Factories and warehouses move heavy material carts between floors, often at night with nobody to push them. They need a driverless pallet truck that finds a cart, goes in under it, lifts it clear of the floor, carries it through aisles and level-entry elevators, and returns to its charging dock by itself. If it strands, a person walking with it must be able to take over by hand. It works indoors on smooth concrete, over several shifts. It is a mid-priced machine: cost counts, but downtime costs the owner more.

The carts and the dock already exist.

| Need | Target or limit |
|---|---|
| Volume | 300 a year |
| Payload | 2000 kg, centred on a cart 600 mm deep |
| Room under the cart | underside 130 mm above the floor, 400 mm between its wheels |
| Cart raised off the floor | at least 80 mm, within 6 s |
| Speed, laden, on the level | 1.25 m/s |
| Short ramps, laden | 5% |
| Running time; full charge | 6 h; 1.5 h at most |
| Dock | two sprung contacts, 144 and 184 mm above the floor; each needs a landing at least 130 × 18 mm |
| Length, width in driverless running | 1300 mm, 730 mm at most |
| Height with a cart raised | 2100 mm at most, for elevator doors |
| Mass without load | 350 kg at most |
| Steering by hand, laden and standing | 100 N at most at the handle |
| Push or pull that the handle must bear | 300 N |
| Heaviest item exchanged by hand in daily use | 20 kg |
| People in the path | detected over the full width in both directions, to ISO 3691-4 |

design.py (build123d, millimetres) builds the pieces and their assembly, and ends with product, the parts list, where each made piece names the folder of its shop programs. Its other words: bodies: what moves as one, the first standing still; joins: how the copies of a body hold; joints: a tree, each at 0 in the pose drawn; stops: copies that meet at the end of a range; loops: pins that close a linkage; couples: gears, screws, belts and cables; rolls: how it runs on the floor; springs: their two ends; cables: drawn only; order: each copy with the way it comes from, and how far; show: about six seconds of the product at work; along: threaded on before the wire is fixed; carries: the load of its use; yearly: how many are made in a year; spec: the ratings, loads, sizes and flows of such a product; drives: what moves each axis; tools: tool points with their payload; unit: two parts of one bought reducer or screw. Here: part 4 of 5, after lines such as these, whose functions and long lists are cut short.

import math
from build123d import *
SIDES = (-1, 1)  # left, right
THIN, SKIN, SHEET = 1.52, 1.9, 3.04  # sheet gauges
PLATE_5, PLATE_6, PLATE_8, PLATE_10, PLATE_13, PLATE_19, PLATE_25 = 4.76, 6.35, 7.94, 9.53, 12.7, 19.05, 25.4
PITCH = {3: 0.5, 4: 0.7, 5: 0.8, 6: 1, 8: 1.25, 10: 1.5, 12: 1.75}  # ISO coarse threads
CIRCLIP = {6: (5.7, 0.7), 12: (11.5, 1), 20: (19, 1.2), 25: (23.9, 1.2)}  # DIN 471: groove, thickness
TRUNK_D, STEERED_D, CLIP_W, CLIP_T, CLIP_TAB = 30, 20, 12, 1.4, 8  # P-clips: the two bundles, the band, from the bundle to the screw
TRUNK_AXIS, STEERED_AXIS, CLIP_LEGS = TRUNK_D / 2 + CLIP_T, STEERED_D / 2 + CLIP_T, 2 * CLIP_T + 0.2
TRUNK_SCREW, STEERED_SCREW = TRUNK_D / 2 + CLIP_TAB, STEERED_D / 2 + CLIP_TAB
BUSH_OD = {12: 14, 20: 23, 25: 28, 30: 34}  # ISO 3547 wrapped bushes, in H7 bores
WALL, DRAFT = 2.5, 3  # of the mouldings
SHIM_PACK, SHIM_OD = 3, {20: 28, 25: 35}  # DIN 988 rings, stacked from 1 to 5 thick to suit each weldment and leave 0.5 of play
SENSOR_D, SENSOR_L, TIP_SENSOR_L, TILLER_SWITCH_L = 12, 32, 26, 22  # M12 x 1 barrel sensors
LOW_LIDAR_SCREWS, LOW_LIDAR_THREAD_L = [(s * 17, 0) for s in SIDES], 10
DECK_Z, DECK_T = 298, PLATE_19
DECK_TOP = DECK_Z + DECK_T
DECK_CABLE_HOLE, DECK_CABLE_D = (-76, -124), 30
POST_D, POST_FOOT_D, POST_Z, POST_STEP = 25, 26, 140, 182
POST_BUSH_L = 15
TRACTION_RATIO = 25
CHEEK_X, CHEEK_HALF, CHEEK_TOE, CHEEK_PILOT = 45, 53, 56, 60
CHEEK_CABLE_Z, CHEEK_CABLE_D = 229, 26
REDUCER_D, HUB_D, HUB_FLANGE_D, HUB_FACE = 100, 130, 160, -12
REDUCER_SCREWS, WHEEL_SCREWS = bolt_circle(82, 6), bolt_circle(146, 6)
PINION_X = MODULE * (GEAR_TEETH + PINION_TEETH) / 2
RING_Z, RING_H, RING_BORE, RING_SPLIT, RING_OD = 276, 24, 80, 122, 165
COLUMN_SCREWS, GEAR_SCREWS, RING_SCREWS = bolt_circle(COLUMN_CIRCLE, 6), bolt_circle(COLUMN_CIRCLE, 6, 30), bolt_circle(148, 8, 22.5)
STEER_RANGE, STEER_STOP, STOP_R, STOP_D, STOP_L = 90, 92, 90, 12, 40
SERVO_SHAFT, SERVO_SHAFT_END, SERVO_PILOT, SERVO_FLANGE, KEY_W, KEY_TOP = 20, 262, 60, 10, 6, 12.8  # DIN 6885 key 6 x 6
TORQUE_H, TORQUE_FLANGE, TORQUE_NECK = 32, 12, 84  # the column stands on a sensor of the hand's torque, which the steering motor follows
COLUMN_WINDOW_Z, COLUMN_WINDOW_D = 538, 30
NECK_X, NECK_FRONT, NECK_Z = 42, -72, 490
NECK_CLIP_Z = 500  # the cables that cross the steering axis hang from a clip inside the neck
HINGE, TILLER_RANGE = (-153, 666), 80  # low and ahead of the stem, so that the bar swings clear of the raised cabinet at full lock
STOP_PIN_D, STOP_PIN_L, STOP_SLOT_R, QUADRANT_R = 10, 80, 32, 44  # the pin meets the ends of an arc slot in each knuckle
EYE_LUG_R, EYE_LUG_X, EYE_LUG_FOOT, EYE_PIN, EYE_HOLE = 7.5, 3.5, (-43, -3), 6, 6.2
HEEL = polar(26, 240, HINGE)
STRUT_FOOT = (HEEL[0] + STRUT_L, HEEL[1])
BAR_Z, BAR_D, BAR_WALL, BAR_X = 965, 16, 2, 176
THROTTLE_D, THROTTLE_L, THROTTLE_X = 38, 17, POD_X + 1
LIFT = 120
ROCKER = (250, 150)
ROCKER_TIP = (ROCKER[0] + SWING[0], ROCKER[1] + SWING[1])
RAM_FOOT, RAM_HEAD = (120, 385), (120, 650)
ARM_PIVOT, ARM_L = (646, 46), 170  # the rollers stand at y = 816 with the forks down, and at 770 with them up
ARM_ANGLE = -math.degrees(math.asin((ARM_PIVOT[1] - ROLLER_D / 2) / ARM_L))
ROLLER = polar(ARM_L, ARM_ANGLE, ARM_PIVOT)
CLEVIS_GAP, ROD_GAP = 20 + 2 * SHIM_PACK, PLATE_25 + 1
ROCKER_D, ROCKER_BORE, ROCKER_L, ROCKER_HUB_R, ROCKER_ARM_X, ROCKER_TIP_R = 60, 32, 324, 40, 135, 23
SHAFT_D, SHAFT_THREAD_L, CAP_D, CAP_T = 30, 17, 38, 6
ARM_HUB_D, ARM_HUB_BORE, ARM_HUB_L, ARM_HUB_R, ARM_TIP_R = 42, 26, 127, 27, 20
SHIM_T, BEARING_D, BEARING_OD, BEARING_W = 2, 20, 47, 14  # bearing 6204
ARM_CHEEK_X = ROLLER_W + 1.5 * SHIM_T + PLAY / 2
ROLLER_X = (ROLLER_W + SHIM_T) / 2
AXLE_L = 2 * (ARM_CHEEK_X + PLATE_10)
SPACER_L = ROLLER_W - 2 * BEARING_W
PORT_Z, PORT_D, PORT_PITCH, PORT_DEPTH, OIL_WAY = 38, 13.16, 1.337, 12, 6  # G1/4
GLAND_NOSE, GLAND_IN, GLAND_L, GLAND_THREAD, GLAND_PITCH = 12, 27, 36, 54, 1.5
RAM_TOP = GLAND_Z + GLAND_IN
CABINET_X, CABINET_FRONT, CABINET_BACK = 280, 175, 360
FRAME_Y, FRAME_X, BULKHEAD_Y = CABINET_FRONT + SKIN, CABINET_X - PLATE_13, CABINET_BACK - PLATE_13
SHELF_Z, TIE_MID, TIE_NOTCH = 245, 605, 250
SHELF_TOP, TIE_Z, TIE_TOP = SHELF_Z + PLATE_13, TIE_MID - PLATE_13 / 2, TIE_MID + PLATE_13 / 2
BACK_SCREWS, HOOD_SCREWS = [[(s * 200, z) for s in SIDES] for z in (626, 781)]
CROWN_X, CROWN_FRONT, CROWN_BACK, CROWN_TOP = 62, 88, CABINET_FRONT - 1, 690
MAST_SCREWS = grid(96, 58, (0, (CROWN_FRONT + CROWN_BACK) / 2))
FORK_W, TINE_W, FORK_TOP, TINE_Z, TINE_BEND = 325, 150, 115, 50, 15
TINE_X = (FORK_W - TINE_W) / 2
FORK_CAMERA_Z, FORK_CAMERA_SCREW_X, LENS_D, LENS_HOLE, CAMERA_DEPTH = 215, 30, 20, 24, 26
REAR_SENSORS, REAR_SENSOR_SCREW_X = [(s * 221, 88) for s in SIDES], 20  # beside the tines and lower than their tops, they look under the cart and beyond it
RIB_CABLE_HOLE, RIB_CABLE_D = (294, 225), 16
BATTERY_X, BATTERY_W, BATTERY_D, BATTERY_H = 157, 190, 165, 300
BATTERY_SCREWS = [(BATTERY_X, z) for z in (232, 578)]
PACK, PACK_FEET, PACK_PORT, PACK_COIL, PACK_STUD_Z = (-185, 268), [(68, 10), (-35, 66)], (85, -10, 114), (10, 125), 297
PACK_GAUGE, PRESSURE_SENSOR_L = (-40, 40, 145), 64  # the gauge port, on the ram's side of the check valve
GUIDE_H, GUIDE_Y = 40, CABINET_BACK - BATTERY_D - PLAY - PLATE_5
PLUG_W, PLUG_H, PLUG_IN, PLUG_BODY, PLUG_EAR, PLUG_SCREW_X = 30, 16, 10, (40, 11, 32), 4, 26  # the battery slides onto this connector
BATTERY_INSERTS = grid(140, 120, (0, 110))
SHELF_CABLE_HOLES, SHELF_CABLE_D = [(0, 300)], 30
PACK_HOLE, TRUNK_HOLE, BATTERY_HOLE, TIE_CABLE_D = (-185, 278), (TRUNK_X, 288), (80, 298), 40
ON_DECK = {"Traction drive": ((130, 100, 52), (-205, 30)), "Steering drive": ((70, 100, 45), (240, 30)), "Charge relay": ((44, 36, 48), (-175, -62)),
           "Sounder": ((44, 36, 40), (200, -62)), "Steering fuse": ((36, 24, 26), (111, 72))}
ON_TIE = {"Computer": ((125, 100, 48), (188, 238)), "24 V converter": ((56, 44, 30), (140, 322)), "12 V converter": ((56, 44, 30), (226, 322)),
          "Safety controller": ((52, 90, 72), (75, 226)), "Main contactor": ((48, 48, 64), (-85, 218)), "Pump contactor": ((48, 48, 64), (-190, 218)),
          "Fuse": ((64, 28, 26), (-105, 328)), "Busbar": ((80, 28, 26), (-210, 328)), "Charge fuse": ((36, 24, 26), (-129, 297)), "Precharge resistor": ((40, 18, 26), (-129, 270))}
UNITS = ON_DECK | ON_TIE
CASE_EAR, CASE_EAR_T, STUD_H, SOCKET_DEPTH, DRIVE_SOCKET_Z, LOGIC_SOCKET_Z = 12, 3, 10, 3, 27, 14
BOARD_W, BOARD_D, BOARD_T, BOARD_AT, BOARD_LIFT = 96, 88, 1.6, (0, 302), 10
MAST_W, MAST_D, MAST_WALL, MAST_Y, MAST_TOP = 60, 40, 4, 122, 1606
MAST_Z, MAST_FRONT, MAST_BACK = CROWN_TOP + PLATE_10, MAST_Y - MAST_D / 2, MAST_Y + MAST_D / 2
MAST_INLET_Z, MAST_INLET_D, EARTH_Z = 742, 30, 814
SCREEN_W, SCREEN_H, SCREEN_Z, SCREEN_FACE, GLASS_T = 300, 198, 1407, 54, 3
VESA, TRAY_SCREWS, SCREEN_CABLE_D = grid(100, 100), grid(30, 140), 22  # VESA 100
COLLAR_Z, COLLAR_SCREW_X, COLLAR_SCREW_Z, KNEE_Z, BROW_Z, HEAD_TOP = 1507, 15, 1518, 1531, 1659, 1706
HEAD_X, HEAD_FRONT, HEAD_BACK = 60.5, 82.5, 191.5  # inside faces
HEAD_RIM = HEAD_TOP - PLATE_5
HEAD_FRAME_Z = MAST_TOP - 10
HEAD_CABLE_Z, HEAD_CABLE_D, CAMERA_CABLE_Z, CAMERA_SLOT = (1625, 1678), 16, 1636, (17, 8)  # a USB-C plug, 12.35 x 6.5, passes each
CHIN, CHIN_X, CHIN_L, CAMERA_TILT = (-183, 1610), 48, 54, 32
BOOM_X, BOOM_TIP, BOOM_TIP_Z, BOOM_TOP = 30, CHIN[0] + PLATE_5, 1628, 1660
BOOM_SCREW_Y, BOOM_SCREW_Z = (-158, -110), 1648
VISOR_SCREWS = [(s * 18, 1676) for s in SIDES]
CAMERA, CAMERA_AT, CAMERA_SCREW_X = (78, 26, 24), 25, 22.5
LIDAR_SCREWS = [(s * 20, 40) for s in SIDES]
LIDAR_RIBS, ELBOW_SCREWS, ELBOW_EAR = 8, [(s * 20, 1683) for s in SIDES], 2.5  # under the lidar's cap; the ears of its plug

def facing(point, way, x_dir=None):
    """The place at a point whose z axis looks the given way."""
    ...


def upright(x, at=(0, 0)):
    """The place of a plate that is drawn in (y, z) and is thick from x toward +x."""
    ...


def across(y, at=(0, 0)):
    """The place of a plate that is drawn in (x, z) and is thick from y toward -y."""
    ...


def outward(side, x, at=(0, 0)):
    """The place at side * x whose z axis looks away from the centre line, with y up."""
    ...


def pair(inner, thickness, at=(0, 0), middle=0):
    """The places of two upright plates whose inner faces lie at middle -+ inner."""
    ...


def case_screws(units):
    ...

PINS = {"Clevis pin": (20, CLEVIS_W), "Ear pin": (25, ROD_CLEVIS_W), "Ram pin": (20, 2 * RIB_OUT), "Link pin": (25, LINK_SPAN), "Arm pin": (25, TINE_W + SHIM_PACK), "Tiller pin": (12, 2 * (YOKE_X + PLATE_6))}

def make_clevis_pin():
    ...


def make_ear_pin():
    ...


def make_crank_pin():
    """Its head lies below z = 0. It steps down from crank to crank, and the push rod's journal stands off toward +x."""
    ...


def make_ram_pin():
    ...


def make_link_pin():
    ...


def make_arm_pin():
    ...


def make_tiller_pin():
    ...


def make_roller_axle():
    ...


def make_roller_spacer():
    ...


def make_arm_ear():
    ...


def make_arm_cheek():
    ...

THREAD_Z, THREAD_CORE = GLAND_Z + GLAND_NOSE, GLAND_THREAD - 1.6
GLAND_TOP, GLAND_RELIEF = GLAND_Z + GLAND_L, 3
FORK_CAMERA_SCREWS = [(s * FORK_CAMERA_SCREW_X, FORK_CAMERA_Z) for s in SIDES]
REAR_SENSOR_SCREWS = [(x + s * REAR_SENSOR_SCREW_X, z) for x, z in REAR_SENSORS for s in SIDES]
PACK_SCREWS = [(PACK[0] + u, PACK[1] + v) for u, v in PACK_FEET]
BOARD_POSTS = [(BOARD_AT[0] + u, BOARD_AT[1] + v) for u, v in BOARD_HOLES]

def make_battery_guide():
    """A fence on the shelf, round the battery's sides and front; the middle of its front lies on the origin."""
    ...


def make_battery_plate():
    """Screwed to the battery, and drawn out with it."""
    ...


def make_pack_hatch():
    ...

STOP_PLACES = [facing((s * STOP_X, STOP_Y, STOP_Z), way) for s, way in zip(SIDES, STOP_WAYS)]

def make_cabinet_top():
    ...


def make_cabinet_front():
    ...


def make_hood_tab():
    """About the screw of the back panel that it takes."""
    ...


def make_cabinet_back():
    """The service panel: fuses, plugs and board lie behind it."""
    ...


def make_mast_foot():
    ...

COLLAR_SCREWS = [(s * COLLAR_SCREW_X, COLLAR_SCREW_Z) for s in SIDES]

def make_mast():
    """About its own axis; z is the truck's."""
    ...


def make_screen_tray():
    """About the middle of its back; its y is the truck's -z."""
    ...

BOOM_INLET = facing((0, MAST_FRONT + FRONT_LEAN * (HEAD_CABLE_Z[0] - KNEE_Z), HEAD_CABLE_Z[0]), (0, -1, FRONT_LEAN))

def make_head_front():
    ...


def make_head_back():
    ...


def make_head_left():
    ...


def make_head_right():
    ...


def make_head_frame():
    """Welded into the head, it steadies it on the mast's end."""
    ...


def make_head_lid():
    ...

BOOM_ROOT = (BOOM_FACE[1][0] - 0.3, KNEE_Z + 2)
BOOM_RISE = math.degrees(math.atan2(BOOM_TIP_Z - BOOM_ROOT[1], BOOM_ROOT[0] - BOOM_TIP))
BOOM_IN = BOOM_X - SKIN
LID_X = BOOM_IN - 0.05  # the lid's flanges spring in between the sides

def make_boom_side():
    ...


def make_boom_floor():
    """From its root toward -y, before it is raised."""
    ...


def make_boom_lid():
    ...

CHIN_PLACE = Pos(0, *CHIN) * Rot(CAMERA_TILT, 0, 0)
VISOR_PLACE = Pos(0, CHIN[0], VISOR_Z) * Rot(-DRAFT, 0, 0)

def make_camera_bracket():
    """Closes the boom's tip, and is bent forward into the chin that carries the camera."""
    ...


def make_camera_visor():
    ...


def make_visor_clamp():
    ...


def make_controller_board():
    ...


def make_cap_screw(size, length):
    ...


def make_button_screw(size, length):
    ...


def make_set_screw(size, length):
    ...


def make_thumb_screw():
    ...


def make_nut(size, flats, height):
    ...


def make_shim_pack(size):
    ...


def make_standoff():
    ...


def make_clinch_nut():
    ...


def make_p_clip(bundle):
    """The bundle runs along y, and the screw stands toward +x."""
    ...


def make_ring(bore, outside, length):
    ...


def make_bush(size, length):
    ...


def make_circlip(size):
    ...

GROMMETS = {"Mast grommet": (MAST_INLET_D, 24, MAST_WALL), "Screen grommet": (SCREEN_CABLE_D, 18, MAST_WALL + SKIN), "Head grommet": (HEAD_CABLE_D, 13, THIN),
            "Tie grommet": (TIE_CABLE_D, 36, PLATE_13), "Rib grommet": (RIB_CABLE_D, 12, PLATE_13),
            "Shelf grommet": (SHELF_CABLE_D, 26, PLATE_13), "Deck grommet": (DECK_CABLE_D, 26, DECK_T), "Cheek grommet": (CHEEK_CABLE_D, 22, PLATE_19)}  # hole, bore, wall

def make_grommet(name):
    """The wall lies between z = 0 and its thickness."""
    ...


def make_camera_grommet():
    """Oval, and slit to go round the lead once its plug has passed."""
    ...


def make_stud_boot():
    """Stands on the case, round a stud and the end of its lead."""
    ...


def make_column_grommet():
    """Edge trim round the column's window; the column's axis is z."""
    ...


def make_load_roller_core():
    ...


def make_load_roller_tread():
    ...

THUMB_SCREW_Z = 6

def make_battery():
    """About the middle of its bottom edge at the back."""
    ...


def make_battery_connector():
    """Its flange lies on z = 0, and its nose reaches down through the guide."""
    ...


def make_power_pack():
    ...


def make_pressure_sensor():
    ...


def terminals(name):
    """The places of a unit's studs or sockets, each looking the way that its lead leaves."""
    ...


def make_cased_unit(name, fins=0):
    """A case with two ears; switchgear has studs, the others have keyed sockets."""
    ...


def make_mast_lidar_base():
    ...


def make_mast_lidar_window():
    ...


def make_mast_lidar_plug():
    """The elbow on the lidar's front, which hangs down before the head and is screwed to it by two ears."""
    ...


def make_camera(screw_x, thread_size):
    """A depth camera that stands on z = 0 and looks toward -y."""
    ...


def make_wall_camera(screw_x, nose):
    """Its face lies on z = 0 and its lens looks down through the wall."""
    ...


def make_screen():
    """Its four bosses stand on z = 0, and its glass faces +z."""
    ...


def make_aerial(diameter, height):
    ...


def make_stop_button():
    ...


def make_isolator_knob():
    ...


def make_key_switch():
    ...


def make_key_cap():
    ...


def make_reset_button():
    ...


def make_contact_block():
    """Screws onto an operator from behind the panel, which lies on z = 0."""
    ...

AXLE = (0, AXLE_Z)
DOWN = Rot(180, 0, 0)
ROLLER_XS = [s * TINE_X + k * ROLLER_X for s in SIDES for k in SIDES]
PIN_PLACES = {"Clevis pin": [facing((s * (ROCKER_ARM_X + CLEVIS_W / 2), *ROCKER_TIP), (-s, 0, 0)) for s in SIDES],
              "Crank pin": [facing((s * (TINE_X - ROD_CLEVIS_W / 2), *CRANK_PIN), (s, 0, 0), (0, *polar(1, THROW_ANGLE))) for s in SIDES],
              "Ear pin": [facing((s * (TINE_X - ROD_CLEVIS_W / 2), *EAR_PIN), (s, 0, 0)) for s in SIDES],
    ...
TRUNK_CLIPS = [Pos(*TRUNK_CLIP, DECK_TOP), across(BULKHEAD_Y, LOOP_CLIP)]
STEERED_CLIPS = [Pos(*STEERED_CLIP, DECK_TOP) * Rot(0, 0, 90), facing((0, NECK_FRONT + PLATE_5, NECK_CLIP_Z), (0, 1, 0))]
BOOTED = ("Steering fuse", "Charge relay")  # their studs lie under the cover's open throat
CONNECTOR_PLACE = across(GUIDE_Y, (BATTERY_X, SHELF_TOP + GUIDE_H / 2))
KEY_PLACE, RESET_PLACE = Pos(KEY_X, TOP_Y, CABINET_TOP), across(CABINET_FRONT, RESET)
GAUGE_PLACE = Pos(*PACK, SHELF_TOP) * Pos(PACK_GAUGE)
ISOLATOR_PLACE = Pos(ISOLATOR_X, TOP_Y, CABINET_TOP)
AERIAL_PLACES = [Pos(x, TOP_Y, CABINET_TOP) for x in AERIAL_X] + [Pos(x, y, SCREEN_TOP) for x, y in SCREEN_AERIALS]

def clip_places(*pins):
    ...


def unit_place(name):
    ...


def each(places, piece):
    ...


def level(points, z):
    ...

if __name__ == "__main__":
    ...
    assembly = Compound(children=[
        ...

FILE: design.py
        *each([place for s in SIDES for place in pair(ROD_GAP / 2, PLATE_13, ARM_PIVOT, s * TINE_X)], make_arm_ear()),  # Arm ear
        *each([place * Rot(0, 0, ARM_ANGLE) for s in SIDES for place in pair(ARM_CHEEK_X, PLATE_10, ARM_PIVOT, s * TINE_X)], make_arm_cheek()),  # Arm cheek
        *each([place for s in SIDES for place in pair(ARM_HUB_L / 2 - 25, 25, ARM_PIVOT, s * TINE_X)], make_bush(25, 25)),  # Arm bush
        *each([place for s in SIDES for place in pair(TINE_W / 2 - PLATE_8 - SHIM_PACK, SHIM_PACK, ARM_PIVOT, s * TINE_X)] + pair(FORK_W / 2 - TINE_W - SHIM_PACK, SHIM_PACK, ARM_PIVOT), make_shim_pack(25)),  # Arm shims
        *each([upright(s * TINE_X, ROLLER) for s in SIDES], make_roller_axle()),  # Roller axle
        *each([upright(s * TINE_X + k * (AXLE_L - PLATE_10) / 2, ARM_PIVOT) * Rot(0, 0, ARM_ANGLE) * upright(ARM_L + ARM_TIP_R) for s in SIDES for k in SIDES], make_set_screw(5, 10)),  # Axle set screw
        *each([upright(x, ROLLER) for x in ROLLER_XS], make_load_roller_tread()),  # Load roller tyre
        *each([upright(x, ROLLER) for x in ROLLER_XS], make_load_roller_core()),  # Load roller core
        *each([place for x in ROLLER_XS for place in pair(SPACER_L / 2, BEARING_W, ROLLER, x)], make_ring(BEARING_D, 28.6, BEARING_W)),  # Roller bearing inner ring
        *each([place for x in ROLLER_XS for place in pair(SPACER_L / 2, BEARING_W, ROLLER, x)], make_ring(28.7, BEARING_OD, BEARING_W)),  # Roller bearing outer ring
        *each([upright(x, ROLLER) for x in ROLLER_XS], make_roller_spacer()),  # Roller spacer
        *each([upright(s * TINE_X + k * 2 * ROLLER_X - SHIM_T / 2, ROLLER) for s in SIDES for k in (-1, 0, 1)], make_ring(BEARING_D + 0.1, 28, SHIM_T)),  # Roller shim
        *each(PIN_PLACES["Clevis pin"], make_clevis_pin()),  # Clevis pin
        *each(PIN_PLACES["Crank pin"], make_crank_pin()),  # Crank pin
        *each(PIN_PLACES["Ear pin"], make_ear_pin()),  # Ear pin
        *each(PIN_PLACES["Ram pin"], make_ram_pin()),  # Ram pin
        *each(PIN_PLACES["Link pin"], make_link_pin()),  # Link pin
        *each(PIN_PLACES["Arm pin"], make_arm_pin()),  # Arm pin
        *each(PIN_PLACES["Tiller pin"], make_tiller_pin()),  # Tiller pin
        *each(clip_places("Clevis pin", "Crank pin", "Ram pin"), make_circlip(20)),  # Circlip 20
        *each(clip_places("Link pin", "Arm pin", "Ear pin"), make_circlip(25)),  # Circlip 25
        *each(clip_places("Tiller pin"), make_circlip(12)),  # Circlip 12
        *each(clip_places("Eye pin"), make_circlip(EYE_PIN)),  # Circlip 6
        # power and controls
        Pos(BATTERY_X, CABINET_BACK, SHELF_TOP) * make_battery(),  # Battery-1
        Pos(BATTERY_X, GUIDE_Y, SHELF_TOP) * Rot(0, 0, 180) * make_battery_guide(),  # Battery guide-1
        CONNECTOR_PLACE * make_battery_connector(),  # Battery connector-1
        *each([CONNECTOR_PLACE * Pos(s * PLUG_SCREW_X, 0, PLUG_EAR) for s in SIDES], make_cap_screw(4, 8)),  # Connector screw
        across(CABINET_BACK + SKIN) * make_battery_plate(),  # Battery plate-1
        *each([facing((x, CABINET_BACK + SKIN, z), (0, 1, 0)) for x, z in BATTERY_SCREWS], make_thumb_screw()),  # Battery screw
        Pos(*PACK, SHELF_TOP) * make_power_pack(),  # Power pack-1
        *each(level(PACK_SCREWS, SHELF_TOP + 5), make_cap_screw(8, 16)),  # Pack screw, thread lock
        GAUGE_PLACE * make_pressure_sensor(),  # Pressure sensor-1
        across(CABINET_BACK + SKIN) * make_pack_hatch(),  # Pack hatch-1
        unit_place("Traction drive") * make_cased_unit("Traction drive", fins=9),  # Traction drive-1
        unit_place("Steering drive") * make_cased_unit("Steering drive", fins=5),  # Steering drive-1
        unit_place("Charge relay") * make_cased_unit("Charge relay"),  # Charge relay-1
        unit_place("Sounder") * make_cased_unit("Sounder"),  # Sounder-1
        unit_place("Steering fuse") * make_cased_unit("Steering fuse"),  # Steering fuse-1
        unit_place("Computer") * make_cased_unit("Computer", fins=11),  # Computer-1
        unit_place("24 V converter") * make_cased_unit("24 V converter", fins=5),  # 24 V converter-1
        unit_place("12 V converter") * make_cased_unit("12 V converter", fins=5),  # 12 V converter-1
        unit_place("Safety controller") * make_cased_unit("Safety controller"),  # Safety controller-1
        unit_place("Main contactor") * make_cased_unit("Main contactor"),  # Main contactor-1
        unit_place("Pump contactor") * make_cased_unit("Pump contactor"),  # Pump contactor-1
        unit_place("Fuse") * make_cased_unit("Fuse"),  # Fuse-1
        unit_place("Busbar") * make_cased_unit("Busbar"),  # Busbar-1
        unit_place("Charge fuse") * make_cased_unit("Charge fuse"),  # Charge fuse-1
        unit_place("Precharge resistor") * make_cased_unit("Precharge resistor"),  # Precharge resistor-1
        *each([unit_place(name) * stud * Pos(0, 0, -STUD_H) for name in BOOTED for stud in terminals(name)], make_stud_boot()),  # Stud boot
        *each(level(case_screws(ON_DECK), DECK_TOP + CASE_EAR_T) + level(case_screws(ON_TIE), TIE_TOP + CASE_EAR_T), make_cap_screw(5, 12)),  # Case screw, thread lock
        *each(level(BOARD_POSTS, TIE_TOP), make_standoff()),  # Board standoff
        Pos(*BOARD_AT, TIE_TOP + BOARD_LIFT) * make_controller_board(),  # Controller board-1
        *each(level(BOARD_POSTS, TIE_TOP + BOARD_LIFT + BOARD_T), make_cap_screw(3, 6)),  # Board screw
        across(BULKHEAD_Y, (0, FORK_CAMERA_Z)) * make_wall_camera(FORK_CAMERA_SCREW_X, 7),  # Fork camera-1
        *each([facing((x, CABINET_BACK, z), (0, 1, 0)) for x, z in FORK_CAMERA_SCREWS], make_button_screw(4, 20)),  # Fork camera screw
        *each([across(BULKHEAD_Y, at) for at in REAR_SENSORS], make_wall_camera(REAR_SENSOR_SCREW_X, PLATE_13)),  # Rear sensor
        *each([facing((x, CABINET_BACK, z), (0, 1, 0)) for x, z in REAR_SENSOR_SCREWS], make_button_screw(4, 20)),  # Rear sensor screw, thread lock
        # cabinet hood
        Location() * make_cabinet_top(),  # Cabinet top-1
        across(FRAME_Y) * make_cabinet_front(),  # Cabinet front-1

        *each([across(CABINET_BACK, at) for at in HOOD_SCREWS], make_hood_tab()),  # Hood tab
        across(CABINET_BACK + SKIN) * make_cabinet_back(),  # Cabinet back-1
        *each(STOP_PLACES, make_stop_button()),  # Emergency stop button
        KEY_PLACE * make_key_switch(),  # Key switch-1
        KEY_PLACE * make_key_cap(),  # Key switch cap-1
        KEY_PLACE * Pos(0, 0, -SKIN) * make_contact_block(),  # Key contact block-1
        RESET_PLACE * make_reset_button(),  # Reset button-1
        *each([place * Pos(0, 0, -SKIN) for place in (*STOP_PLACES, RESET_PLACE)], make_contact_block()),  # Contact block
        ISOLATOR_PLACE * make_isolator_knob(),  # Isolator knob-1
        ISOLATOR_PLACE * Pos(0, 0, -SKIN) * make_contact_block(),  # Isolator switch-1
        *each(AERIAL_PLACES[:2], make_aerial(5, 55)),  # Radio aerial
        AERIAL_PLACES[2] * make_aerial(6, 125),  # Wi-Fi aerial-1
        AERIAL_PLACES[3] * make_aerial(3.5, 34),  # Mobile aerial-1
        *each([place * Pos(0, 0, -SKIN) * DOWN for place in AERIAL_PLACES], make_nut(6, 10, 3)),  # Aerial nut
        # mast
        Pos(0, 0, CROWN_TOP) * make_mast_foot(),  # Mast foot-1
        Pos(0, MAST_Y) * make_mast(),  # Mast-1
        *each(level(MAST_SCREWS, MAST_Z), make_cap_screw(10, 20)),  # Mast screw, thread lock
        across(MAST_FRONT, (0, EARTH_Z)) * make_button_screw(4, 8),  # Earth screw-1
        facing((0, MAST_FRONT, SCREEN_Z), (0, 1, 0)) * make_screen_tray(),  # Screen tray-1
        *each([across(MAST_FRONT - SKIN, (x, SCREEN_Z + z)) for x, z in TRAY_SCREWS], make_button_screw(4, 8)),  # Tray screw, thread lock
        across(MAST_FRONT - SKIN, (0, SCREEN_Z)) * make_screen(),  # Screen-1
        *each([facing((x, MAST_FRONT, SCREEN_Z + z), (0, 1, 0)) for x, z in VESA], make_button_screw(4, 10)),  # Screen screw, thread lock
        Location() * make_head_front(),  # Head front-1
        Location() * make_head_back(),  # Head back-1
        Location() * make_head_left(),  # Head left-1
        Location() * make_head_right(),  # Head right-1
        Pos(0, 0, HEAD_FRAME_Z) * make_head_frame(),  # Head frame-1
        Pos(0, 0, HEAD_RIM) * make_head_lid(),  # Head lid-1
        *each([across(MAST_FRONT - THIN, at) for at in COLLAR_SCREWS], make_button_screw(4, 8)),  # Collar screw, thread lock
        *each(pair(BOOM_IN, SKIN), make_boom_side()),  # Boom side
        Pos(0, *BOOM_ROOT) * Rot(-BOOM_RISE, 0, 0) * make_boom_floor(),  # Boom floor-1
        Pos(0, 0, BOOM_TOP) * make_boom_lid(),  # Boom lid-1
        *each([outward(s, LID_X - SKIN, (y, BOOM_SCREW_Z)) * DOWN for y in BOOM_SCREW_Y for s in SIDES], make_clinch_nut()),  # Boom nut
        *each([outward(s, BOOM_X, (y, BOOM_SCREW_Z)) for y in BOOM_SCREW_Y for s in SIDES], make_button_screw(4, 8)),  # Boom screw, thread lock
        Location() * make_camera_bracket(),  # Camera bracket-1
        VISOR_PLACE * make_camera_visor(),  # Camera visor-1
        *each([facing((x, BOOM_TIP, z), (0, 1, 0)) for x, z in VISOR_SCREWS], make_button_screw(4, 12)),  # Visor screw
        across(CHIN[0] - WALL, (0, VISOR_SCREWS[0][1])) * make_visor_clamp(),  # Visor clamp-1
        CHIN_PLACE * Pos(0, -CAMERA_AT) * make_camera(CAMERA_SCREW_X, 3),  # Depth camera-1
        *each([CHIN_PLACE * Pos(s * CAMERA_SCREW_X, -CAMERA_AT, -PLATE_5) * DOWN for s in SIDES], make_cap_screw(3, 10)),  # Camera screw
        Pos(0, MAST_Y, HEAD_TOP) * make_mast_lidar_base(),  # Mast lidar-1
        Pos(0, MAST_Y, HEAD_TOP) * make_mast_lidar_window(),  # Mast lidar window-1
        Pos(0, MAST_Y, HEAD_TOP) * make_mast_lidar_plug(),  # Mast lidar plug-1
        *each([Pos(x, MAST_Y + y, HEAD_TOP + 4) for x, y in LIDAR_SCREWS], make_button_screw(4, 10)),  # Lidar screw, thread lock
        *each([facing((x, HEAD_FRONT, z), (0, 1, 0)) for x, z in ELBOW_SCREWS], make_clinch_nut()),  # Elbow nut
        *each([across(HEAD_FRONT - THIN - ELBOW_EAR, at) for at in ELBOW_SCREWS], make_button_screw(4, 8)),  # Elbow screw, thread lock
        # cable clips and grommets
        *each(TRUNK_CLIPS, make_p_clip(TRUNK_D)),  # Cable clip
        *each(STEERED_CLIPS, make_p_clip(STEERED_D)),  # Column clip
        *each([STEERED_CLIPS[0] * Pos(STEERED_SCREW, 0, CLIP_LEGS)] + [place * Pos(TRUNK_SCREW, 0, CLIP_LEGS) for place in TRUNK_CLIPS], make_button_screw(5, 10)),  # Clip screw, thread lock
        across(NECK_FRONT, (STEERED_SCREW, NECK_CLIP_Z)) * make_button_screw(5, 16),  # Neck screw, thread lock-1
        STEERED_CLIPS[1] * Pos(STEERED_SCREW, 0, CLIP_LEGS) * make_nut(5, 8, 4.7),  # Neck nut-1
        *each(level([PACK_HOLE, TRUNK_HOLE, BATTERY_HOLE], TIE_Z), make_grommet("Tie grommet")),  # Tie grommet
        Pos(*SHELF_CABLE_HOLES[0], SHELF_Z) * make_grommet("Shelf grommet"),  # Shelf grommet-1
        *each(pair(FORK_W / 2, PLATE_13, RIB_CABLE_HOLE), make_grommet("Rib grommet")),  # Rib grommet
        Pos(*DECK_CABLE_HOLE, DECK_Z) * make_grommet("Deck grommet"),  # Deck grommet-1
        *each([outward(s, CHEEK_X, (0, CHEEK_CABLE_Z)) for s in SIDES], make_grommet("Cheek grommet")),  # Cheek grommet
        Pos(0, 0, COLUMN_WINDOW_Z) * make_column_grommet(),  # Column grommet-1
        across(MAST_BACK, (0, MAST_INLET_Z)) * make_grommet("Mast grommet"),  # Mast grommet-1
        across(MAST_FRONT + MAST_WALL, (0, SCREEN_Z)) * make_grommet("Screen grommet"),  # Screen grommet-1
        BOOM_INLET * make_grommet("Head grommet"),  # Head grommet-1
        across(BOOM_TIP, (0, CAMERA_CABLE_Z)) * make_camera_grommet(),  # Camera grommet-1
    ])


# ================================================================ the product
BLACK, ORANGE, STEEL = "#242426 paint", "#fa5a1e paint", "ground steel"
S235, S355, DC01, C45, CRMO = "mild steel S235", "structural steel S355", "steel DC01", "steel C45", "alloy steel 42CrMo4"
X, Y, Z, MINUS_X, MINUS_Y, MINUS_Z = [1, 0, 0], [0, 1, 0], [0, 0, 1], [-1, 0, 0], [0, -1, 0], [0, 0, -1]
HANDS = ("left", "right")


def made(material, finish, *names):
    return {name: {"folder": name.lower().replace(" ", "_"), "material": material, "finish": finish} for name in names}


def standard(name, finish="blackened steel"):
    return {"bought": name, "finish": finish}


def bought(name, finish, material, grams, *threads):
    return {"bought": name, "finish": finish, "material": material, "grams": grams, **({"threads": list(threads)} if threads else {})}


def thread(size, z0, z1, at=(0, 0), male=False, pitch=None):
    return {"male": male, "d": size, "pitch": pitch or PITCH[size], "from": [*at, z0], "to": [*at, z1]}


def bush(size, length):
    grams = round(7.5e-3 * math.pi / 4 * (BUSH_OD[size] ** 2 - size**2) * length, 1)
    return bought(f"wrapped composite bush {size} x {BUSH_OD[size]} x {length}", "tin-plated steel", "mild steel strip with sintered bronze and PTFE lining", grams)


def circlip(size, grams):
    groove, thickness = CIRCLIP[size]
    return bought(f"shaft circlip DIN 471 {size} x {thickness}, groove {groove} x {thickness + 0.1:.1f}", "blackened spring steel", "spring steel", grams)


def spring_pin(size, length, grams):
    return bought(f"slotted spring pin ISO 8752 {size} x {length}, heavy duty", "oiled spring steel", "spring steel", grams)


def copies(name, *numbers):
    """copies("Pin", 3) names three copies; with several numbers, it names just those."""
    return [f"{name}-{k}" for k in (numbers if len(numbers) > 1 else range(1, numbers[0] + 1))]


def first(*names):
    return [f"{name}-1" for name in names]


def joined(how, one, *others):
    return [[one, other, how] for other in others]


def put(names, way=None, travel=60, **more):
    return {"put": [names] if isinstance(names, str) else names, **({"from": way, "travel": travel} if way else {}), **more}


def group(name, *steps):
    return {"group": name, "steps": list(steps)}


def from_both_sides(name, count=2, travel=60, skip=0):
    """The first half of the copies come from the left, the others from the right."""
    names = copies(name, skip + count)[skip:]
    return [put(names[:count // 2], MINUS_X, travel), put(names[count // 2:], X, travel)]


def pinned(pin, side, travel):
    return [put(pin, [side, 0, 0], travel), put(CLIPPED[pin], in_place="opened")]


def hinge(name, on, moves, at, axis=X, **more):
    return {"name": name, "type": "hinge", "on": on, "moves": moves, "at": list(at), "axis": axis, **more}


def loop(one, other, at):
    return {"between": [one, other], "at": list(at), "axis": X}


REDUCER = f"wheel hub planetary reducer {TRACTION_RATIO}:1, 250 N m, with hub bearings and lip seals"
TRACTION_MOTOR = "brushless servo motor 48 V 1000 W, 3000 rpm, 3.2 N m, with encoder"
STEERING_SERVO = "servo motor 48 V 400 W, 3000 rpm, with absolute encoder and planetary gearbox 50:1"
SLEWING_RING = f"four-point slewing bearing {RING_BORE} x {RING_OD} x {RING_H}, sealed, static 90 kN"
BRAKE = "spring-applied brake 8 N m, 24 V 25 W, bore 14, with flange and release screws"
CASTER = "swivel castor with stem 18 and guard plate, 100 x 45 polyurethane, 350 kg"
DRIVE_WHEEL = "drive wheel 210 x 70, polyurethane on cast iron, 1000 kg"
LOAD_ROLLER = "pallet truck load roller 100 x 50, polyurethane on steel, 740 kg"
GAS_SPRING = "gas spring with eyes 6/15, stroke 40, length 150, 200 N"
MAST_LIDAR = "navigation lidar 50 m, 360 degrees, 12 V 5 W, Ethernet"
KEY_SWITCH = "key selector switch 22 mm, three positions (off, by hand, driverless), with dust cap"
OPERATOR_THREAD, BLOCK_THREAD = thread(22, -16, -1, male=True, pitch=1.5), thread(22, -16, 0, pitch=1.5)
AERIAL_THREAD = thread(6, -8, 0, male=True)
THUMB_THREAD = thread(4, 0, 0) | {"from": [BAR_D / 2, 0, THUMB_SCREW_Z], "to": [THROTTLE_D / 2, 0, THUMB_SCREW_Z]}

pieces = {
    **made(S355, BLACK, "Deck", "Deck leg", "Deck rib", "Ram lug", "Wheel cheek", "Frame side", "Bulkhead", "Shelf", "Tie plate", "Sill", "Pivot rib", "Head rib", "Crown plate",
           "Rocker tube", "Rocker arm", "Rocker crank", "Upper link", "Push rod", "Arm hub", "Arm ear", "Arm cheek", "Ram base", "Ram barrel", "Heel plate", "Fork tine", "Handlebar", "Charging bracket",
           "Charging brace", "Tiller knuckle"),
    **made(S235, BLACK, "Caster block", "Column foot", "Steering column", "Column neck", "Box floor", "Tiller yoke", "Eye lug", "Tiller stem",
           "Tiller sleeve", "Tip plate", "Hood tab", "Mast foot", "Mast", "Head frame", "Head lid", "Camera bracket", "Visor clamp", "Battery guide", "Tiller heel", "Stem plate", "Lidar wedge", "Conduit"),
    **made(DC01, BLACK, "Cabinet top", "Cabinet front", "Cabinet back", "Screen tray", "Head front", "Head back", "Head left", "Head right", "Boom side", "Boom floor", "Boom lid", "Battery plate",
           "Pack hatch", "Front guard", "Rear guard"),
    **made(DC01, ORANGE, "Front cover", "Cover top", "Tiller box"),
    **made(CRMO, STEEL, *PINS, "Crank pin", "Roller axle", "Rocker shaft"),
    **made(CRMO, "blackened steel", "Steering gear", "Steering pinion", "Caster post"),
    **made(CRMO, "chrome", "Ram rod"),
    **made("ductile iron", "blackened steel", "Ram gland"),
    **made("free-cutting steel 11SMnPb30", "blackened steel", "Shaft cap", "Roller spacer"),
    **made("spring steel", "blackened steel", "Caster spring"),
    **made("ABS", "#262628 plastic", "Pod front", "Pod back", "Camera visor"),
    **made("acetal (POM)", "black plastic", "Charging block"),
    **made("copper", "copper", "Charging strip"),
    **made("FR4", "green", "Controller board"),
    # Medium thread lock also goes on all screws of the wheel drive, steering, casters and linkage; those at plastic have a dry nylon patch.
    **{name: standard(size) for name, size in {
        "Cover screw, thread lock": "ISO7380 M5x10", "Bracket screw, thread lock": "ISO4762 M8x35", "Block screw, thread lock": "ISO7380 M4x16", "Safety lidar screw": "ISO10642 M4x20",
        "Wedge screw, thread lock": "ISO4762 M5x30", "Post stop screw": "ISO4017 M10x80", "Post lock nut": "ISO4032 M10", "Gear screw": "ISO4762 M6x50",
        "Rear sensor screw, thread lock": "ISO7380 M4x20", "Elbow screw, thread lock": "ISO7380 M4x8",
        "Caster block screw": "ISO4762 M10x35", "Guide screw": "ISO4762 M8x35", "Stem screw": "ISO4762 M4x20", "Wheel screw": "ISO4762 M8x20",
        "Reducer screw": "ISO4762 M8x25", "Motor screw": "ISO4762 M6x20", "Brake screw": "ISO4762 M5x60", "Cheek screw": "ISO4762 M10x35",
        "Ring screw": "ISO4762 M6x30", "Servo screw": "ISO4762 M6x20", "Pinion screw": "ISO4762 M6x30", "Column screw": "ISO4762 M6x20",
        "Box screw, thread lock": "ISO7380 M4x10", "Pod screw": "TAPPING 3.5x16", "Shaft screw": "ISO10642 M8x20", "Axle set screw": "ISO4026 M5x10", "Switch set screw": "ISO4026 M4x10",
        "Pack screw, thread lock": "ISO4762 M8x16", "Case screw, thread lock": "ISO4762 M5x12", "Board screw": "ISO4762 M3x6", "Fork camera screw": "ISO7380 M4x20",
        "Mast screw, thread lock": "ISO4762 M10x20", "Tray screw, thread lock": "ISO7380 M4x8", "Screen screw, thread lock": "ISO7380 M4x10", "Collar screw, thread lock": "ISO7380 M4x8",
        "Boom screw, thread lock": "ISO7380 M4x8", "Visor screw": "ISO7380 M4x12", "Camera screw": "ISO4762 M3x10", "Lidar screw, thread lock": "ISO7380 M4x10", "Aerial nut": "ISO4035 M6",
        "Guard screw, thread lock": "ISO7380 M5x10", "Clip screw, thread lock": "ISO7380 M5x10", "Connector screw": "ISO4762 M4x8", "Index screw": "ISO4762 M6x12",
        "Neck screw, thread lock": "ISO7380 M5x16", "Neck nut": "ISO4032 M5"}.items()},
    "Earth screw": standard("ISO7380 M4x8", "zinc steel"),  # a bare point of the frame for the insulation test; the 48 V circuit floats
    "Boom nut": standard("CLINCH M4", "zinc steel"), "Elbow nut": standard("CLINCH M4", "zinc steel"),
    "Steering stop": spring_pin(STOP_D, STOP_L, 22), "Tiller stop": spring_pin(STOP_PIN_D, STOP_PIN_L, 30),
    "Eye pin": bought("clevis pin 6 x 21, grooved for a circlip", "zinc steel", "steel", 7),
    "Strip screw": standard("ISO10642 M5x30", "brass"),  # the leads' lugs, and the second nut over each, are left out
    "Strip spring washer": standard("DIN137 M5"),
    "Strip nut": standard("ISO4032 M5", "brass"),
    "Roller bearing inner ring": standard("BEARING 6204", STEEL),
    "Roller bearing outer ring": standard("BEARING 6204", STEEL),
    "Crank bush": bought("hardened bush DIN 179 20 x 30 x 12", STEEL, "steel", 37),
    "Post bush": bush(POST_D, POST_BUSH_L), "Clevis bush": bush(20, 15), "Rod bush": bush(25, 25), "Link bush": bush(25, 18), "Arm bush": bush(25, 25), "Rocker bush": bush(SHAFT_D, 30), "Tiller bush": bush(12, 10),
    "Circlip 6": circlip(6, 0.1), "Circlip 12": circlip(12, 0.5), "Circlip 20": circlip(20, 1.3), "Circlip 25": circlip(25, 1.9),
    **{name: {"bought": f"rubber grommet {hole} x {bore} for a wall of {wall:.1f}", "finish": "black rubber", "material": "rubber EPDM", "flexible": True} for name, (hole, bore, wall) in GROMMETS.items()},
    "Column grommet": {"bought": "rubber edge trim for a wall of 5, cut to a ring", "finish": "black rubber", "material": "rubber EPDM", "flexible": True},
    "Camera grommet": {"bought": "slit oval rubber grommet 17 x 8 x 5 for a wall of 4.8", "finish": "black rubber", "material": "rubber EPDM", "flexible": True},
    "Stud boot": bought("insulating boot for an M6 stud", "red rubber", "rubber EPDM", 3),
    "Cable clip": bought("nylon P-clip 30 mm, 12 wide, M5, black", "black plastic", "PA6", 2.7), "Column clip": bought("nylon P-clip 20 mm, 12 wide, M5, black", "black plastic", "PA6", 1.9),
    "Roller shim": bought("shim ring DIN 988 20 x 28 x 2", STEEL, "steel", 4.7),
    "Clevis shims": bought("pack of shim rings DIN 988 20 x 28, 3 thick, made up to suit", STEEL, "steel", 7),
    "Arm shims": bought("pack of shim rings DIN 988 25 x 35, 3 thick, made up to suit", STEEL, "steel", 11),
    "Pinion washer": bought("thick washer 6.6 x 30 x 3", "zinc steel", "steel", 16),
    "Battery screw": bought("knurled thumb screw DIN 653 M6 x 10", "blackened steel", "steel", 20, thread(6, -10, 0, male=True)),
    "Board standoff": bought("hexagon standoff M3 x 10, male and female", "brass", "brass", 2, thread(3, -6, 0, male=True), thread(3, BOARD_LIFT - 7, BOARD_LIFT)),
    "Piston seal": bought("hydraulic piston seal 40 x 50 x 7, polyurethane u-cup, 400 bar", "blue rubber", "TPU", 4.5),
    "Gland O-ring": bought("O-ring 46 x 2", "black rubber", "rubber NBR", 0.5),
    "Rod wiper": bought("rod wiper 36 x 44 x 5, metal-cased", "black rubber", "rubber NBR", 5),
    "Hose fitting": bought("swivel elbow hose fitting G1/4 with flow limiter, 250 bar", "zinc steel", "steel", 95, thread(PORT_D, -10, 0, male=True, pitch=PORT_PITCH)),
    "Caster plate": bought(CASTER, BLACK, "steel", 520), "Caster fork": bought(CASTER, BLACK, "steel", 660), "Caster wheel": bought(CASTER, "#2a2a2a rubber", "polyurethane", 1100),
    "Drive tyre": bought(DRIVE_WHEEL, "#2a2a2a rubber", "polyurethane", 780), "Drive rim": bought(DRIVE_WHEEL, BLACK, "cast iron", 2500),
    "Load roller tyre": bought(LOAD_ROLLER, "#2a2a2a rubber", "polyurethane", 200), "Load roller core": bought(LOAD_ROLLER, BLACK, "steel", 1170),
    "Reducer flange": bought(REDUCER, BLACK, "steel", 1800, *[thread(8, CHEEK_X - 18, CHEEK_X, at) for at in REDUCER_SCREWS]),
    "Reducer hub": bought(REDUCER, BLACK, "steel", 4800, *[thread(8, HUB_FACE - 12, HUB_FACE, at) for at in WHEEL_SCREWS]),
    "Reducer sun": bought(REDUCER, STEEL, "steel", 100),
    "Traction motor": bought(TRACTION_MOTOR, BLACK, "aluminium and electrical steel", 2600), "Traction rotor": bought(TRACTION_MOTOR, STEEL, "steel", 1050),
    "Brake": bought(BRAKE, "blackened steel", "steel", 1700), "Brake disc": bought(BRAKE, "black linings", "steel hub, aluminium disc with linings", 150),
    "Slewing bearing inner ring": bought(SLEWING_RING, STEEL, "bearing steel", 1260),
    "Slewing bearing outer ring": bought(SLEWING_RING, STEEL, "bearing steel", 1730, *[thread(6, 0, RING_H, at) for at in RING_SCREWS]),
    "Torque sensor": bought("hollow flange torque sensor 150 N m, bore 36, two channels, 24 V, for 600 N m of bending", "blackened steel", "steel", 1900,
                            *[thread(6, TORQUE_H - TORQUE_FLANGE, TORQUE_H, at) for at in COLUMN_SCREWS]),
    "Steering servo": bought(STEERING_SERVO, BLACK, "aluminium and steel", 3900),
    "Steering servo output": bought(STEERING_SERVO, STEEL, "steel", 340, thread(6, SERVO_SHAFT_END - DECK_TOP, SERVO_SHAFT_END - DECK_TOP + 18)),
    "Gas spring tube": bought(GAS_SPRING, BLACK, S235, 42), "Gas spring rod": bought(GAS_SPRING, "chrome", "steel C35", 21),
    "Grip": bought("handle grip 16 x 107", "#262626 rubber", "rubber NR", 22),
    "Throttle": bought("thumb throttle with Hall sensor, for a 16 mm bar", "black plastic", "PA6", 45, THUMB_THREAD),
    "Lift switch": bought("raise, lower and horn thumb switch, for a 16 mm bar", "black plastic", "PA6", 40, THUMB_THREAD),
    "Belly switch": bought("emergency reverse push button 12 mm, 32 mm head, two contacts, 2 A", "black plastic", "PA6", 10, thread(12, -9.5, 0, male=True, pitch=0.75)),
    "Belly switch nut": bought("panel nut M12 x 0.75", "nickel", "brass", 1, thread(12, 0, 3, pitch=0.75)),
    "Battery": bought("lithium iron phosphate battery 48 V 30 Ah, with protection board, thermistor and recessed handle", BLACK, "steel case", 15000,
                      *[thread(5, 0, 0) | {"from": [u, -10, v], "to": [u, 0, v]} for u, v in BATTERY_INSERTS]),
    "Battery connector": bought("blind-mate battery connector 120 A, two poles and CAN, floating nose", "black plastic", "PBT", 70),
    "Power pack": bought("hydraulic power pack 48 V 800 W, 3.1 l/min, with tank, check valve, relief valve set to 130 bar, and lowering valve with a hand knob", "grey paint", "aluminium and steel", 9500,
                         thread(PORT_D, PACK_GAUGE[2] - PORT_DEPTH, PACK_GAUGE[2], PACK_GAUGE[:2], pitch=PORT_PITCH)),
    "Pressure sensor": bought("pressure transmitter G1/4, 250 bar, two channels, 24 V", "stainless steel", "stainless steel", 70, thread(PORT_D, -10, 0, male=True, pitch=PORT_PITCH)),
    "Traction drive": bought("servo drive 48 V, 30 A, 90 A peak, CANopen, safe torque off, 24 V logic supply", "anodised aluminium", "aluminium", 900),
    "Steering drive": bought("servo drive 48 V, 12 A, 36 A peak, CANopen, safe torque off, 24 V logic supply", "anodised aluminium", "aluminium", 450),
    "Charge relay": bought("charge relay 50 A, coil 24 V", "black plastic", "PBT", 150),
    "Sounder": bought("warning sounder and horn 24 V 3 W", "black plastic", "PBT", 90),
    "Computer": bought("fanless navigation computer 12 V 35 W, with Wi-Fi, 4G, elevator radio and CAN", "anodised aluminium", "aluminium", 1100),
    "24 V converter": bought("DC converter 48 V to 24 V, 5 A", "anodised aluminium", "aluminium", 160),
    "12 V converter": bought("DC converter 48 V to 12 V, 8 A", "anodised aluminium", "aluminium", 160),
    "Safety controller": bought("programmable safety controller 24 V, two-channel, with speed monitor, analogue inputs, field switching and 2 A relay outputs", "yellow plastic", "PA6", 380),
    "Main contactor": bought("DC contactor 150 A, coil 24 V", "black plastic", "PBT", 430),
    "Pump contactor": bought("DC contactor 100 A, coil 24 V", "black plastic", "PBT", 400),
    "Fuse": bought("two-way holder with bolt-down fuses 100 A and 10 A, 58 V", "grey plastic", "PBT", 90),
    "Steering fuse": bought("holder with bolt-down fuse 20 A, 58 V", "grey plastic", "PBT", 35),
    "Charge fuse": bought("holder with bolt-down fuse 40 A, 58 V", "grey plastic", "PBT", 35),
    "Precharge resistor": bought("aluminium-cased precharge resistor 47 ohm, 50 W", "anodised aluminium", "aluminium", 35),
    "Busbar": bought("negative busbar 150 A, four studs", "grey plastic", "PBT", 140),
    "Proximity switch": bought("flush inductive proximity switch M12, range 4 mm, 24 V", "nickel", "brass", 20, thread(SENSOR_D, 0, SENSOR_L - 5, male=True, pitch=1)),
    "Tiller switch": bought("short flush inductive proximity switch M12, range 4 mm, 24 V", "nickel", "brass", 14, thread(SENSOR_D, 0, TILLER_SWITCH_L - 5, male=True, pitch=1)),
    "Tip sensor": bought("short photoelectric sensor M12, 24 V, flat fan of 30 degrees, range 400 mm, with test input", "nickel", "brass", 16, thread(SENSOR_D, 0, TIP_SENSOR_L - 5, male=True, pitch=1)),
    "Sensor lock nut": bought("sensor lock nut M12 x 1, 17 across flats", "nickel", "brass", 4.5, thread(SENSOR_D, 0, 4, pitch=1)),
    "Safety edge": bought("foam safety edge 40 x 39 x 140, overtravel 27, self-adhesive", "black rubber", "foam", 60),
    "Safety lidar": bought("safety lidar 25 m, 24 V 4 W, Ethernet, switched fields and two safety outputs", "black plastic", "aluminium", 190, *[thread(4, -LOW_LIDAR_THREAD_L, 0, at) for at in LOW_LIDAR_SCREWS]),
    "Mast lidar": bought(MAST_LIDAR, "#f2f2f2 paint", "aluminium", 330), "Mast lidar window": bought(MAST_LIDAR, "#202022 plastic", "PC", 70),
    "Mast lidar plug": bought(MAST_LIDAR, "#242426 plastic", "PA6", 30),
    "Depth camera": bought("3D depth camera, USB, 5 V 3 W", "#161618 plastic", "aluminium", 80, *[thread(3, 0, 7, (s * CAMERA_SCREW_X, 0)) for s in SIDES]),
    "Fork camera": bought("cart recognition camera, USB, 5 V 2 W", "black plastic", "aluminium", 90, *[thread(4, 0, 9, (s * FORK_CAMERA_SCREW_X, 0)) for s in SIDES]),
    "Rear sensor": bought("3D time-of-flight obstacle sensor 24 V 3 W, 100 x 60 degrees, range 2 m, switched fields, two outputs and test input", "black plastic", "aluminium", 80,
                          *[thread(4, 0, 9, (s * REAR_SENSOR_SCREW_X, 0)) for s in SIDES]),
    "Screen": bought("10.1 inch touch screen with cover glass, 12 V 8 W, VESA 100", "#16181c plastic", "glass and aluminium", 1200, *[thread(4, 0, 10, at) for at in VESA]),
    "Emergency stop button": bought("emergency stop button 22 mm, 52 mm head, twist release", "#e8202a plastic", "PA6", 40, OPERATOR_THREAD),
    "Key switch": bought(KEY_SWITCH, "chrome", "zinc", 70, OPERATOR_THREAD), "Key switch cap": bought(KEY_SWITCH, "black plastic", "PA6", 6),
    "Reset button": bought("flush push button 22 mm", "#242426 plastic", "PA6", 15, OPERATOR_THREAD),
    "Contact block": bought("contact block 22 mm, two contacts", "grey plastic", "PA6", 32, BLOCK_THREAD),
    "Key contact block": bought("contact block 22 mm, four contacts", "grey plastic", "PA6", 40, BLOCK_THREAD),
    "Isolator knob": bought("battery isolator knob 22 mm", "#d81c28 plastic", "PA6", 25, OPERATOR_THREAD),
    "Isolator switch": bought("two-pole battery isolator switch 48 V 100 A, its inputs bridged", "black plastic", "PBT", 110, BLOCK_THREAD),
    "Radio aerial": bought("elevator link aerial 433 MHz, 55 long", "black plastic", "TPU", 8, AERIAL_THREAD),
    "Wi-Fi aerial": bought("Wi-Fi aerial, 125 long", "black plastic", "TPU", 12, AERIAL_THREAD),
    "Mobile aerial": bought("4G aerial, 34 long", "black plastic", "TPU", 6, AERIAL_THREAD),
}
pieces["Ram barrel"]["threads"] = [thread(GLAND_THREAD, THREAD_Z, RAM_TOP, pitch=GLAND_PITCH)]
pieces["Ram gland"]["threads"] = [thread(GLAND_THREAD, THREAD_Z + 0.5, RAM_TOP - GLAND_RELIEF, male=True, pitch=GLAND_PITCH)]

DECK_SCREWS = copies("Case screw, thread lock", 2 * len(ON_DECK))
TIE_SCREWS = copies("Case screw, thread lock", 2 * len(UNITS))[len(DECK_SCREWS):]
HEAD_WALLS = first("Head front", "Head back", "Head left", "Head right")
CLIPPED = dict(zip([*copies("Clevis pin", 2), *copies("Crank pin", 2), "Ram pin-1", *copies("Link pin", 2), *copies("Arm pin", 2), *copies("Ear pin", 2), "Tiller pin-1", *copies("Eye pin", 2)],
                   [*copies("Circlip 20", 5), *copies("Circlip 25", 6), "Circlip 12-1", *copies("Circlip 6", 2)]))

# The headed pins float in their bores; each is counted with the fork that it lies in
bodies = {
    "chassis": first("Deck"),
    "steering": [*first("Steering gear", "Slewing bearing inner ring", "Traction motor", "Brake", "Torque sensor", "Column foot", "Steering column", "Column neck", "Box floor", "Tiller box",
                        "Tiller stop", "Tiller pin", "Circlip 12", "Eye pin", "Circlip 6", "Column grommet", "Neck screw, thread lock", "Neck nut"), "Column clip-2", *copies("Cheek grommet", 2), "Steering stop-3",
                 *copies("Tiller switch", 2), *copies("Sensor lock nut", 6, 7), *copies("Wheel cheek", 2), *copies("Reducer flange", 2),
                 *copies("Reducer screw", 12), *copies("Motor screw", 4), *copies("Brake screw", 3), *copies("Cheek screw", 4), *copies("Gear screw", 6), *copies("Column screw", 6),
                 *copies("Tiller yoke", 2), *copies("Eye lug", 2), *copies("Box screw, thread lock", 2)],
    "drive wheel": [*first("Drive tyre", "Drive rim", "Reducer hub"), *copies("Wheel screw", 6)],
    "traction rotor": first("Traction rotor", "Reducer sun", "Brake disc"),
    "pinion": first("Steering servo output", "Steering pinion", "Pinion washer", "Pinion screw"),
    "tiller": [*first("Tiller stem", "Stem plate", "Tiller sleeve", "Handlebar", "Pod front", "Pod back", "Belly switch", "Belly switch nut", "Lift switch", "Throttle"), "Eye pin-2", "Circlip 6-2",
               *copies("Tiller knuckle", 2), *copies("Tiller heel", 2), *copies("Tiller bush", 2), *copies("Pod screw", 2), *copies("Switch set screw", 2), *copies("Grip", 2)],
    "gas spring rod": first("Gas spring rod"),
    "gas spring tube": first("Gas spring tube"),
    "ram barrel": first("Ram base", "Ram barrel", "Ram gland", "Gland O-ring", "Rod wiper", "Hose fitting"),
    "ram rod": first("Ram rod", "Piston seal"),
    "fork frame": [*first("Bulkhead", "Shelf", "Tie plate", "Sill", "Heel plate", "Crown plate", "Rocker shaft", "Ram pin", "Battery", "Power pack", "Pressure sensor", "Pack hatch", *ON_TIE, "Controller board", "Fork camera",
                          "Cabinet top", "Cabinet front", "Cabinet back", "Key switch", "Key switch cap", "Key contact block", "Reset button", "Isolator knob", "Isolator switch",
                          "Wi-Fi aerial", "Mobile aerial", "Mast foot", "Mast", "Earth screw", "Screen tray", "Screen", "Head frame", "Head lid", "Boom floor", "Boom lid", "Camera bracket", "Camera visor",
                          "Visor clamp", "Battery guide", "Battery plate", "Battery connector", "Shelf grommet", "Mast grommet", "Screen grommet", "Head grommet", "Camera grommet",
                          "Depth camera", "Mast lidar", "Mast lidar window", "Mast lidar plug"), *HEAD_WALLS,
                   *[copy for name in ("Frame side", "Pivot rib", "Head rib", "Fork tine", "Tip plate", "Conduit", "Safety edge", "Tip sensor", "Shaft cap", "Shaft screw", "Arm pin", "Battery screw",
                                       "Pack screw, thread lock", "Fork camera screw", "Radio aerial", "Collar screw, thread lock", "Boom side", "Visor screw", "Camera screw", "Lidar screw, thread lock", "Emergency stop button",
                                       "Hood tab", "Connector screw", "Rear sensor", "Rib grommet", "Elbow nut", "Elbow screw, thread lock") for copy in copies(name, 2)],
                   *[copy for name in ("Board standoff", "Board screw", "Aerial nut", "Mast screw, thread lock", "Tray screw, thread lock", "Screen screw, thread lock", "Boom screw, thread lock", "Boom nut",
                                       "Rear sensor screw, thread lock") for copy in copies(name, 4)],
                   *copies("Proximity switch", 2, 3), *copies("Sensor lock nut", 5)[1:], *TIE_SCREWS, *copies("Cover screw, thread lock", 20)[4:],
                   *copies("Contact block", 3), *copies("Arm shims", 6), *copies("Tie grommet", 3), "Cable clip-2", "Clip screw, thread lock-3",
                   "Link pin-2", "Circlip 20-5", *copies("Circlip 25", 2, 3, 4)],
    "rocker": ["Rocker tube-1", *copies("Rocker arm", 2), *copies("Rocker crank", 4), *copies("Rocker bush", 2), *copies("Clevis bush", 2), *copies("Crank bush", 2), *copies("Crank pin", 2),
               *copies("Index screw", 2), *copies("Circlip 20", 3, 4)],
}

joins = [
    *joined("weld", "Deck-1", "Deck rib-1", *copies("Deck leg", 4), *copies("Ram lug", 2)), *joined("weld", "Deck rib-1", *copies("Deck leg", 2, 3)),  # MAG fillets throughout; the thin sheet is TIG welded and ground
    *joined("press", "Deck-1", *copies("Steering stop", 2)), ["Steering gear-1", "Steering stop-3", "press"],  # spring pins and wrapped bushes are drawn at their fitted size
    ["Front cover-1", "Cover top-1", "weld"], *joined("weld", "Charging bracket-1", *copies("Charging brace", 2)),  # the braces are screwed to a jig plate meanwhile
    *[[f"{name}-1", f"Stud boot-{2 * n + k}", "press"] for n, name in enumerate(BOOTED) for k in (1, 2)],
    *joined("weld", "Steering column-1", "Column foot-1", "Box floor-1"), *joined("weld", "Box floor-1", "Column neck-1", *copies("Tiller yoke", 2), *copies("Eye lug", 2)),
    *joined("weld", "Tiller stem-1", "Handlebar-1", "Stem plate-1", *copies("Tiller knuckle", 2)), *joined("weld", "Tiller sleeve-1", *copies("Tiller knuckle", 2), *copies("Tiller heel", 2)),
    *joined("press", "Tiller sleeve-1", *copies("Tiller bush", 2)),
    *joined("press", "Tiller stop-1", *copies("Tiller yoke", 2)), *joined("press", "Boom lid-1", *copies("Boom nut", 4)), *joined("press", "Head front-1", *copies("Elbow nut", 2)),
    *joined("press", "Handlebar-1", *copies("Grip", 2)),
    ["Ram base-1", "Ram barrel-1", "weld"], ["Ram gland-1", "Rod wiper-1", "press"],
    *joined("weld", "Bulkhead-1", "Shelf-1", "Tie plate-1", *[copy for name in ("Frame side", "Pivot rib", "Head rib", "Fork tine") for copy in copies(name, 2)]),
    *joined("weld", "Shelf-1", "Battery guide-1", *copies("Frame side", 2), *copies("Pivot rib", 2), *copies("Head rib", 2)), *joined("weld", "Tie plate-1", *copies("Frame side", 2), *copies("Head rib", 2)),
    *joined("weld", "Sill-1", *copies("Frame side", 2), *copies("Pivot rib", 2)), *joined("weld", "Crown plate-1", *copies("Head rib", 2)),
    *joined("weld", "Heel plate-1", "Bulkhead-1", *copies("Pivot rib", 2), *copies("Fork tine", 2)),
    *joined("weld", "Rocker tube-1", *copies("Rocker arm", 2), *copies("Rocker crank", 4)), *joined("press", "Rocker tube-1", *copies("Rocker bush", 2)),  # all levers are clocked in a welding jig
    *joined("weld", "Cabinet top-1", "Cabinet front-1", *copies("Hood tab", 2)), ["Mast foot-1", "Mast-1", "weld"],
    *joined("weld", "Head front-1", "Head left-1", "Head right-1", *copies("Boom side", 2)), *joined("weld", "Head back-1", "Head left-1", "Head right-1"),
    *joined("weld", "Head lid-1", *HEAD_WALLS), *joined("weld", "Head frame-1", *HEAD_WALLS), *joined("weld", "Boom floor-1", *copies("Boom side", 2)),
    *joined("weld", "Camera bracket-1", *copies("Boom side", 2)),
]
joints = [
    hinge("steering", "chassis", "steering", (0, 0, RING_Z + RING_H / 2), Z, range=[-STEER_RANGE, STEER_RANGE]),  # the controller's range; the stop pins meet just beyond it
    hinge("traction", "steering", "drive wheel", (0, *AXLE)),
    hinge("traction rotor", "steering", "traction rotor", (0, *AXLE)),
    hinge("pinion", "chassis", "pinion", (PINION_X, 0, DECK_TOP), Z),
    hinge("tiller", "steering", "tiller", (0, *HINGE), range=[0, TILLER_RANGE], holds_by="hand"),
    hinge("gas spring foot", "steering", "gas spring rod", (0, *STRUT_FOOT)),
    {"name": "gas spring", "type": "slide", "on": "gas spring rod", "moves": "gas spring tube", "at": [0, *HEEL], "axis": Y},
    hinge("ram foot", "chassis", "ram rod", (0, *RAM_FOOT)),
    {"name": "lift", "type": "slide", "on": "ram rod", "moves": "ram barrel", "at": [0, *RAM_HEAD], "axis": Z, "range": [0, LIFT]},
    hinge("ram head", "ram barrel", "fork frame", (0, *RAM_HEAD)),
    hinge("rocker", "fork frame", "rocker", (0, *ROCKER)),
]
loops = [loop("gas spring tube", "tiller", (0, *HEEL)), loop("rocker", "chassis", (ROCKER_ARM_X, *ROCKER_TIP))]
stops = [{"joint": "tiller", "at": at, "between": first("Tiller knuckle", "Tiller stop")} for at in (0, TILLER_RANGE)]
stops += [{"joint": "lift", "at": at, "between": first("Ram rod", end)} for at, end in ((0, "Ram base"), (LIFT, "Ram gland"))]
wheels, springs, side_groups = [["traction", "Drive tyre-1"]], [], []
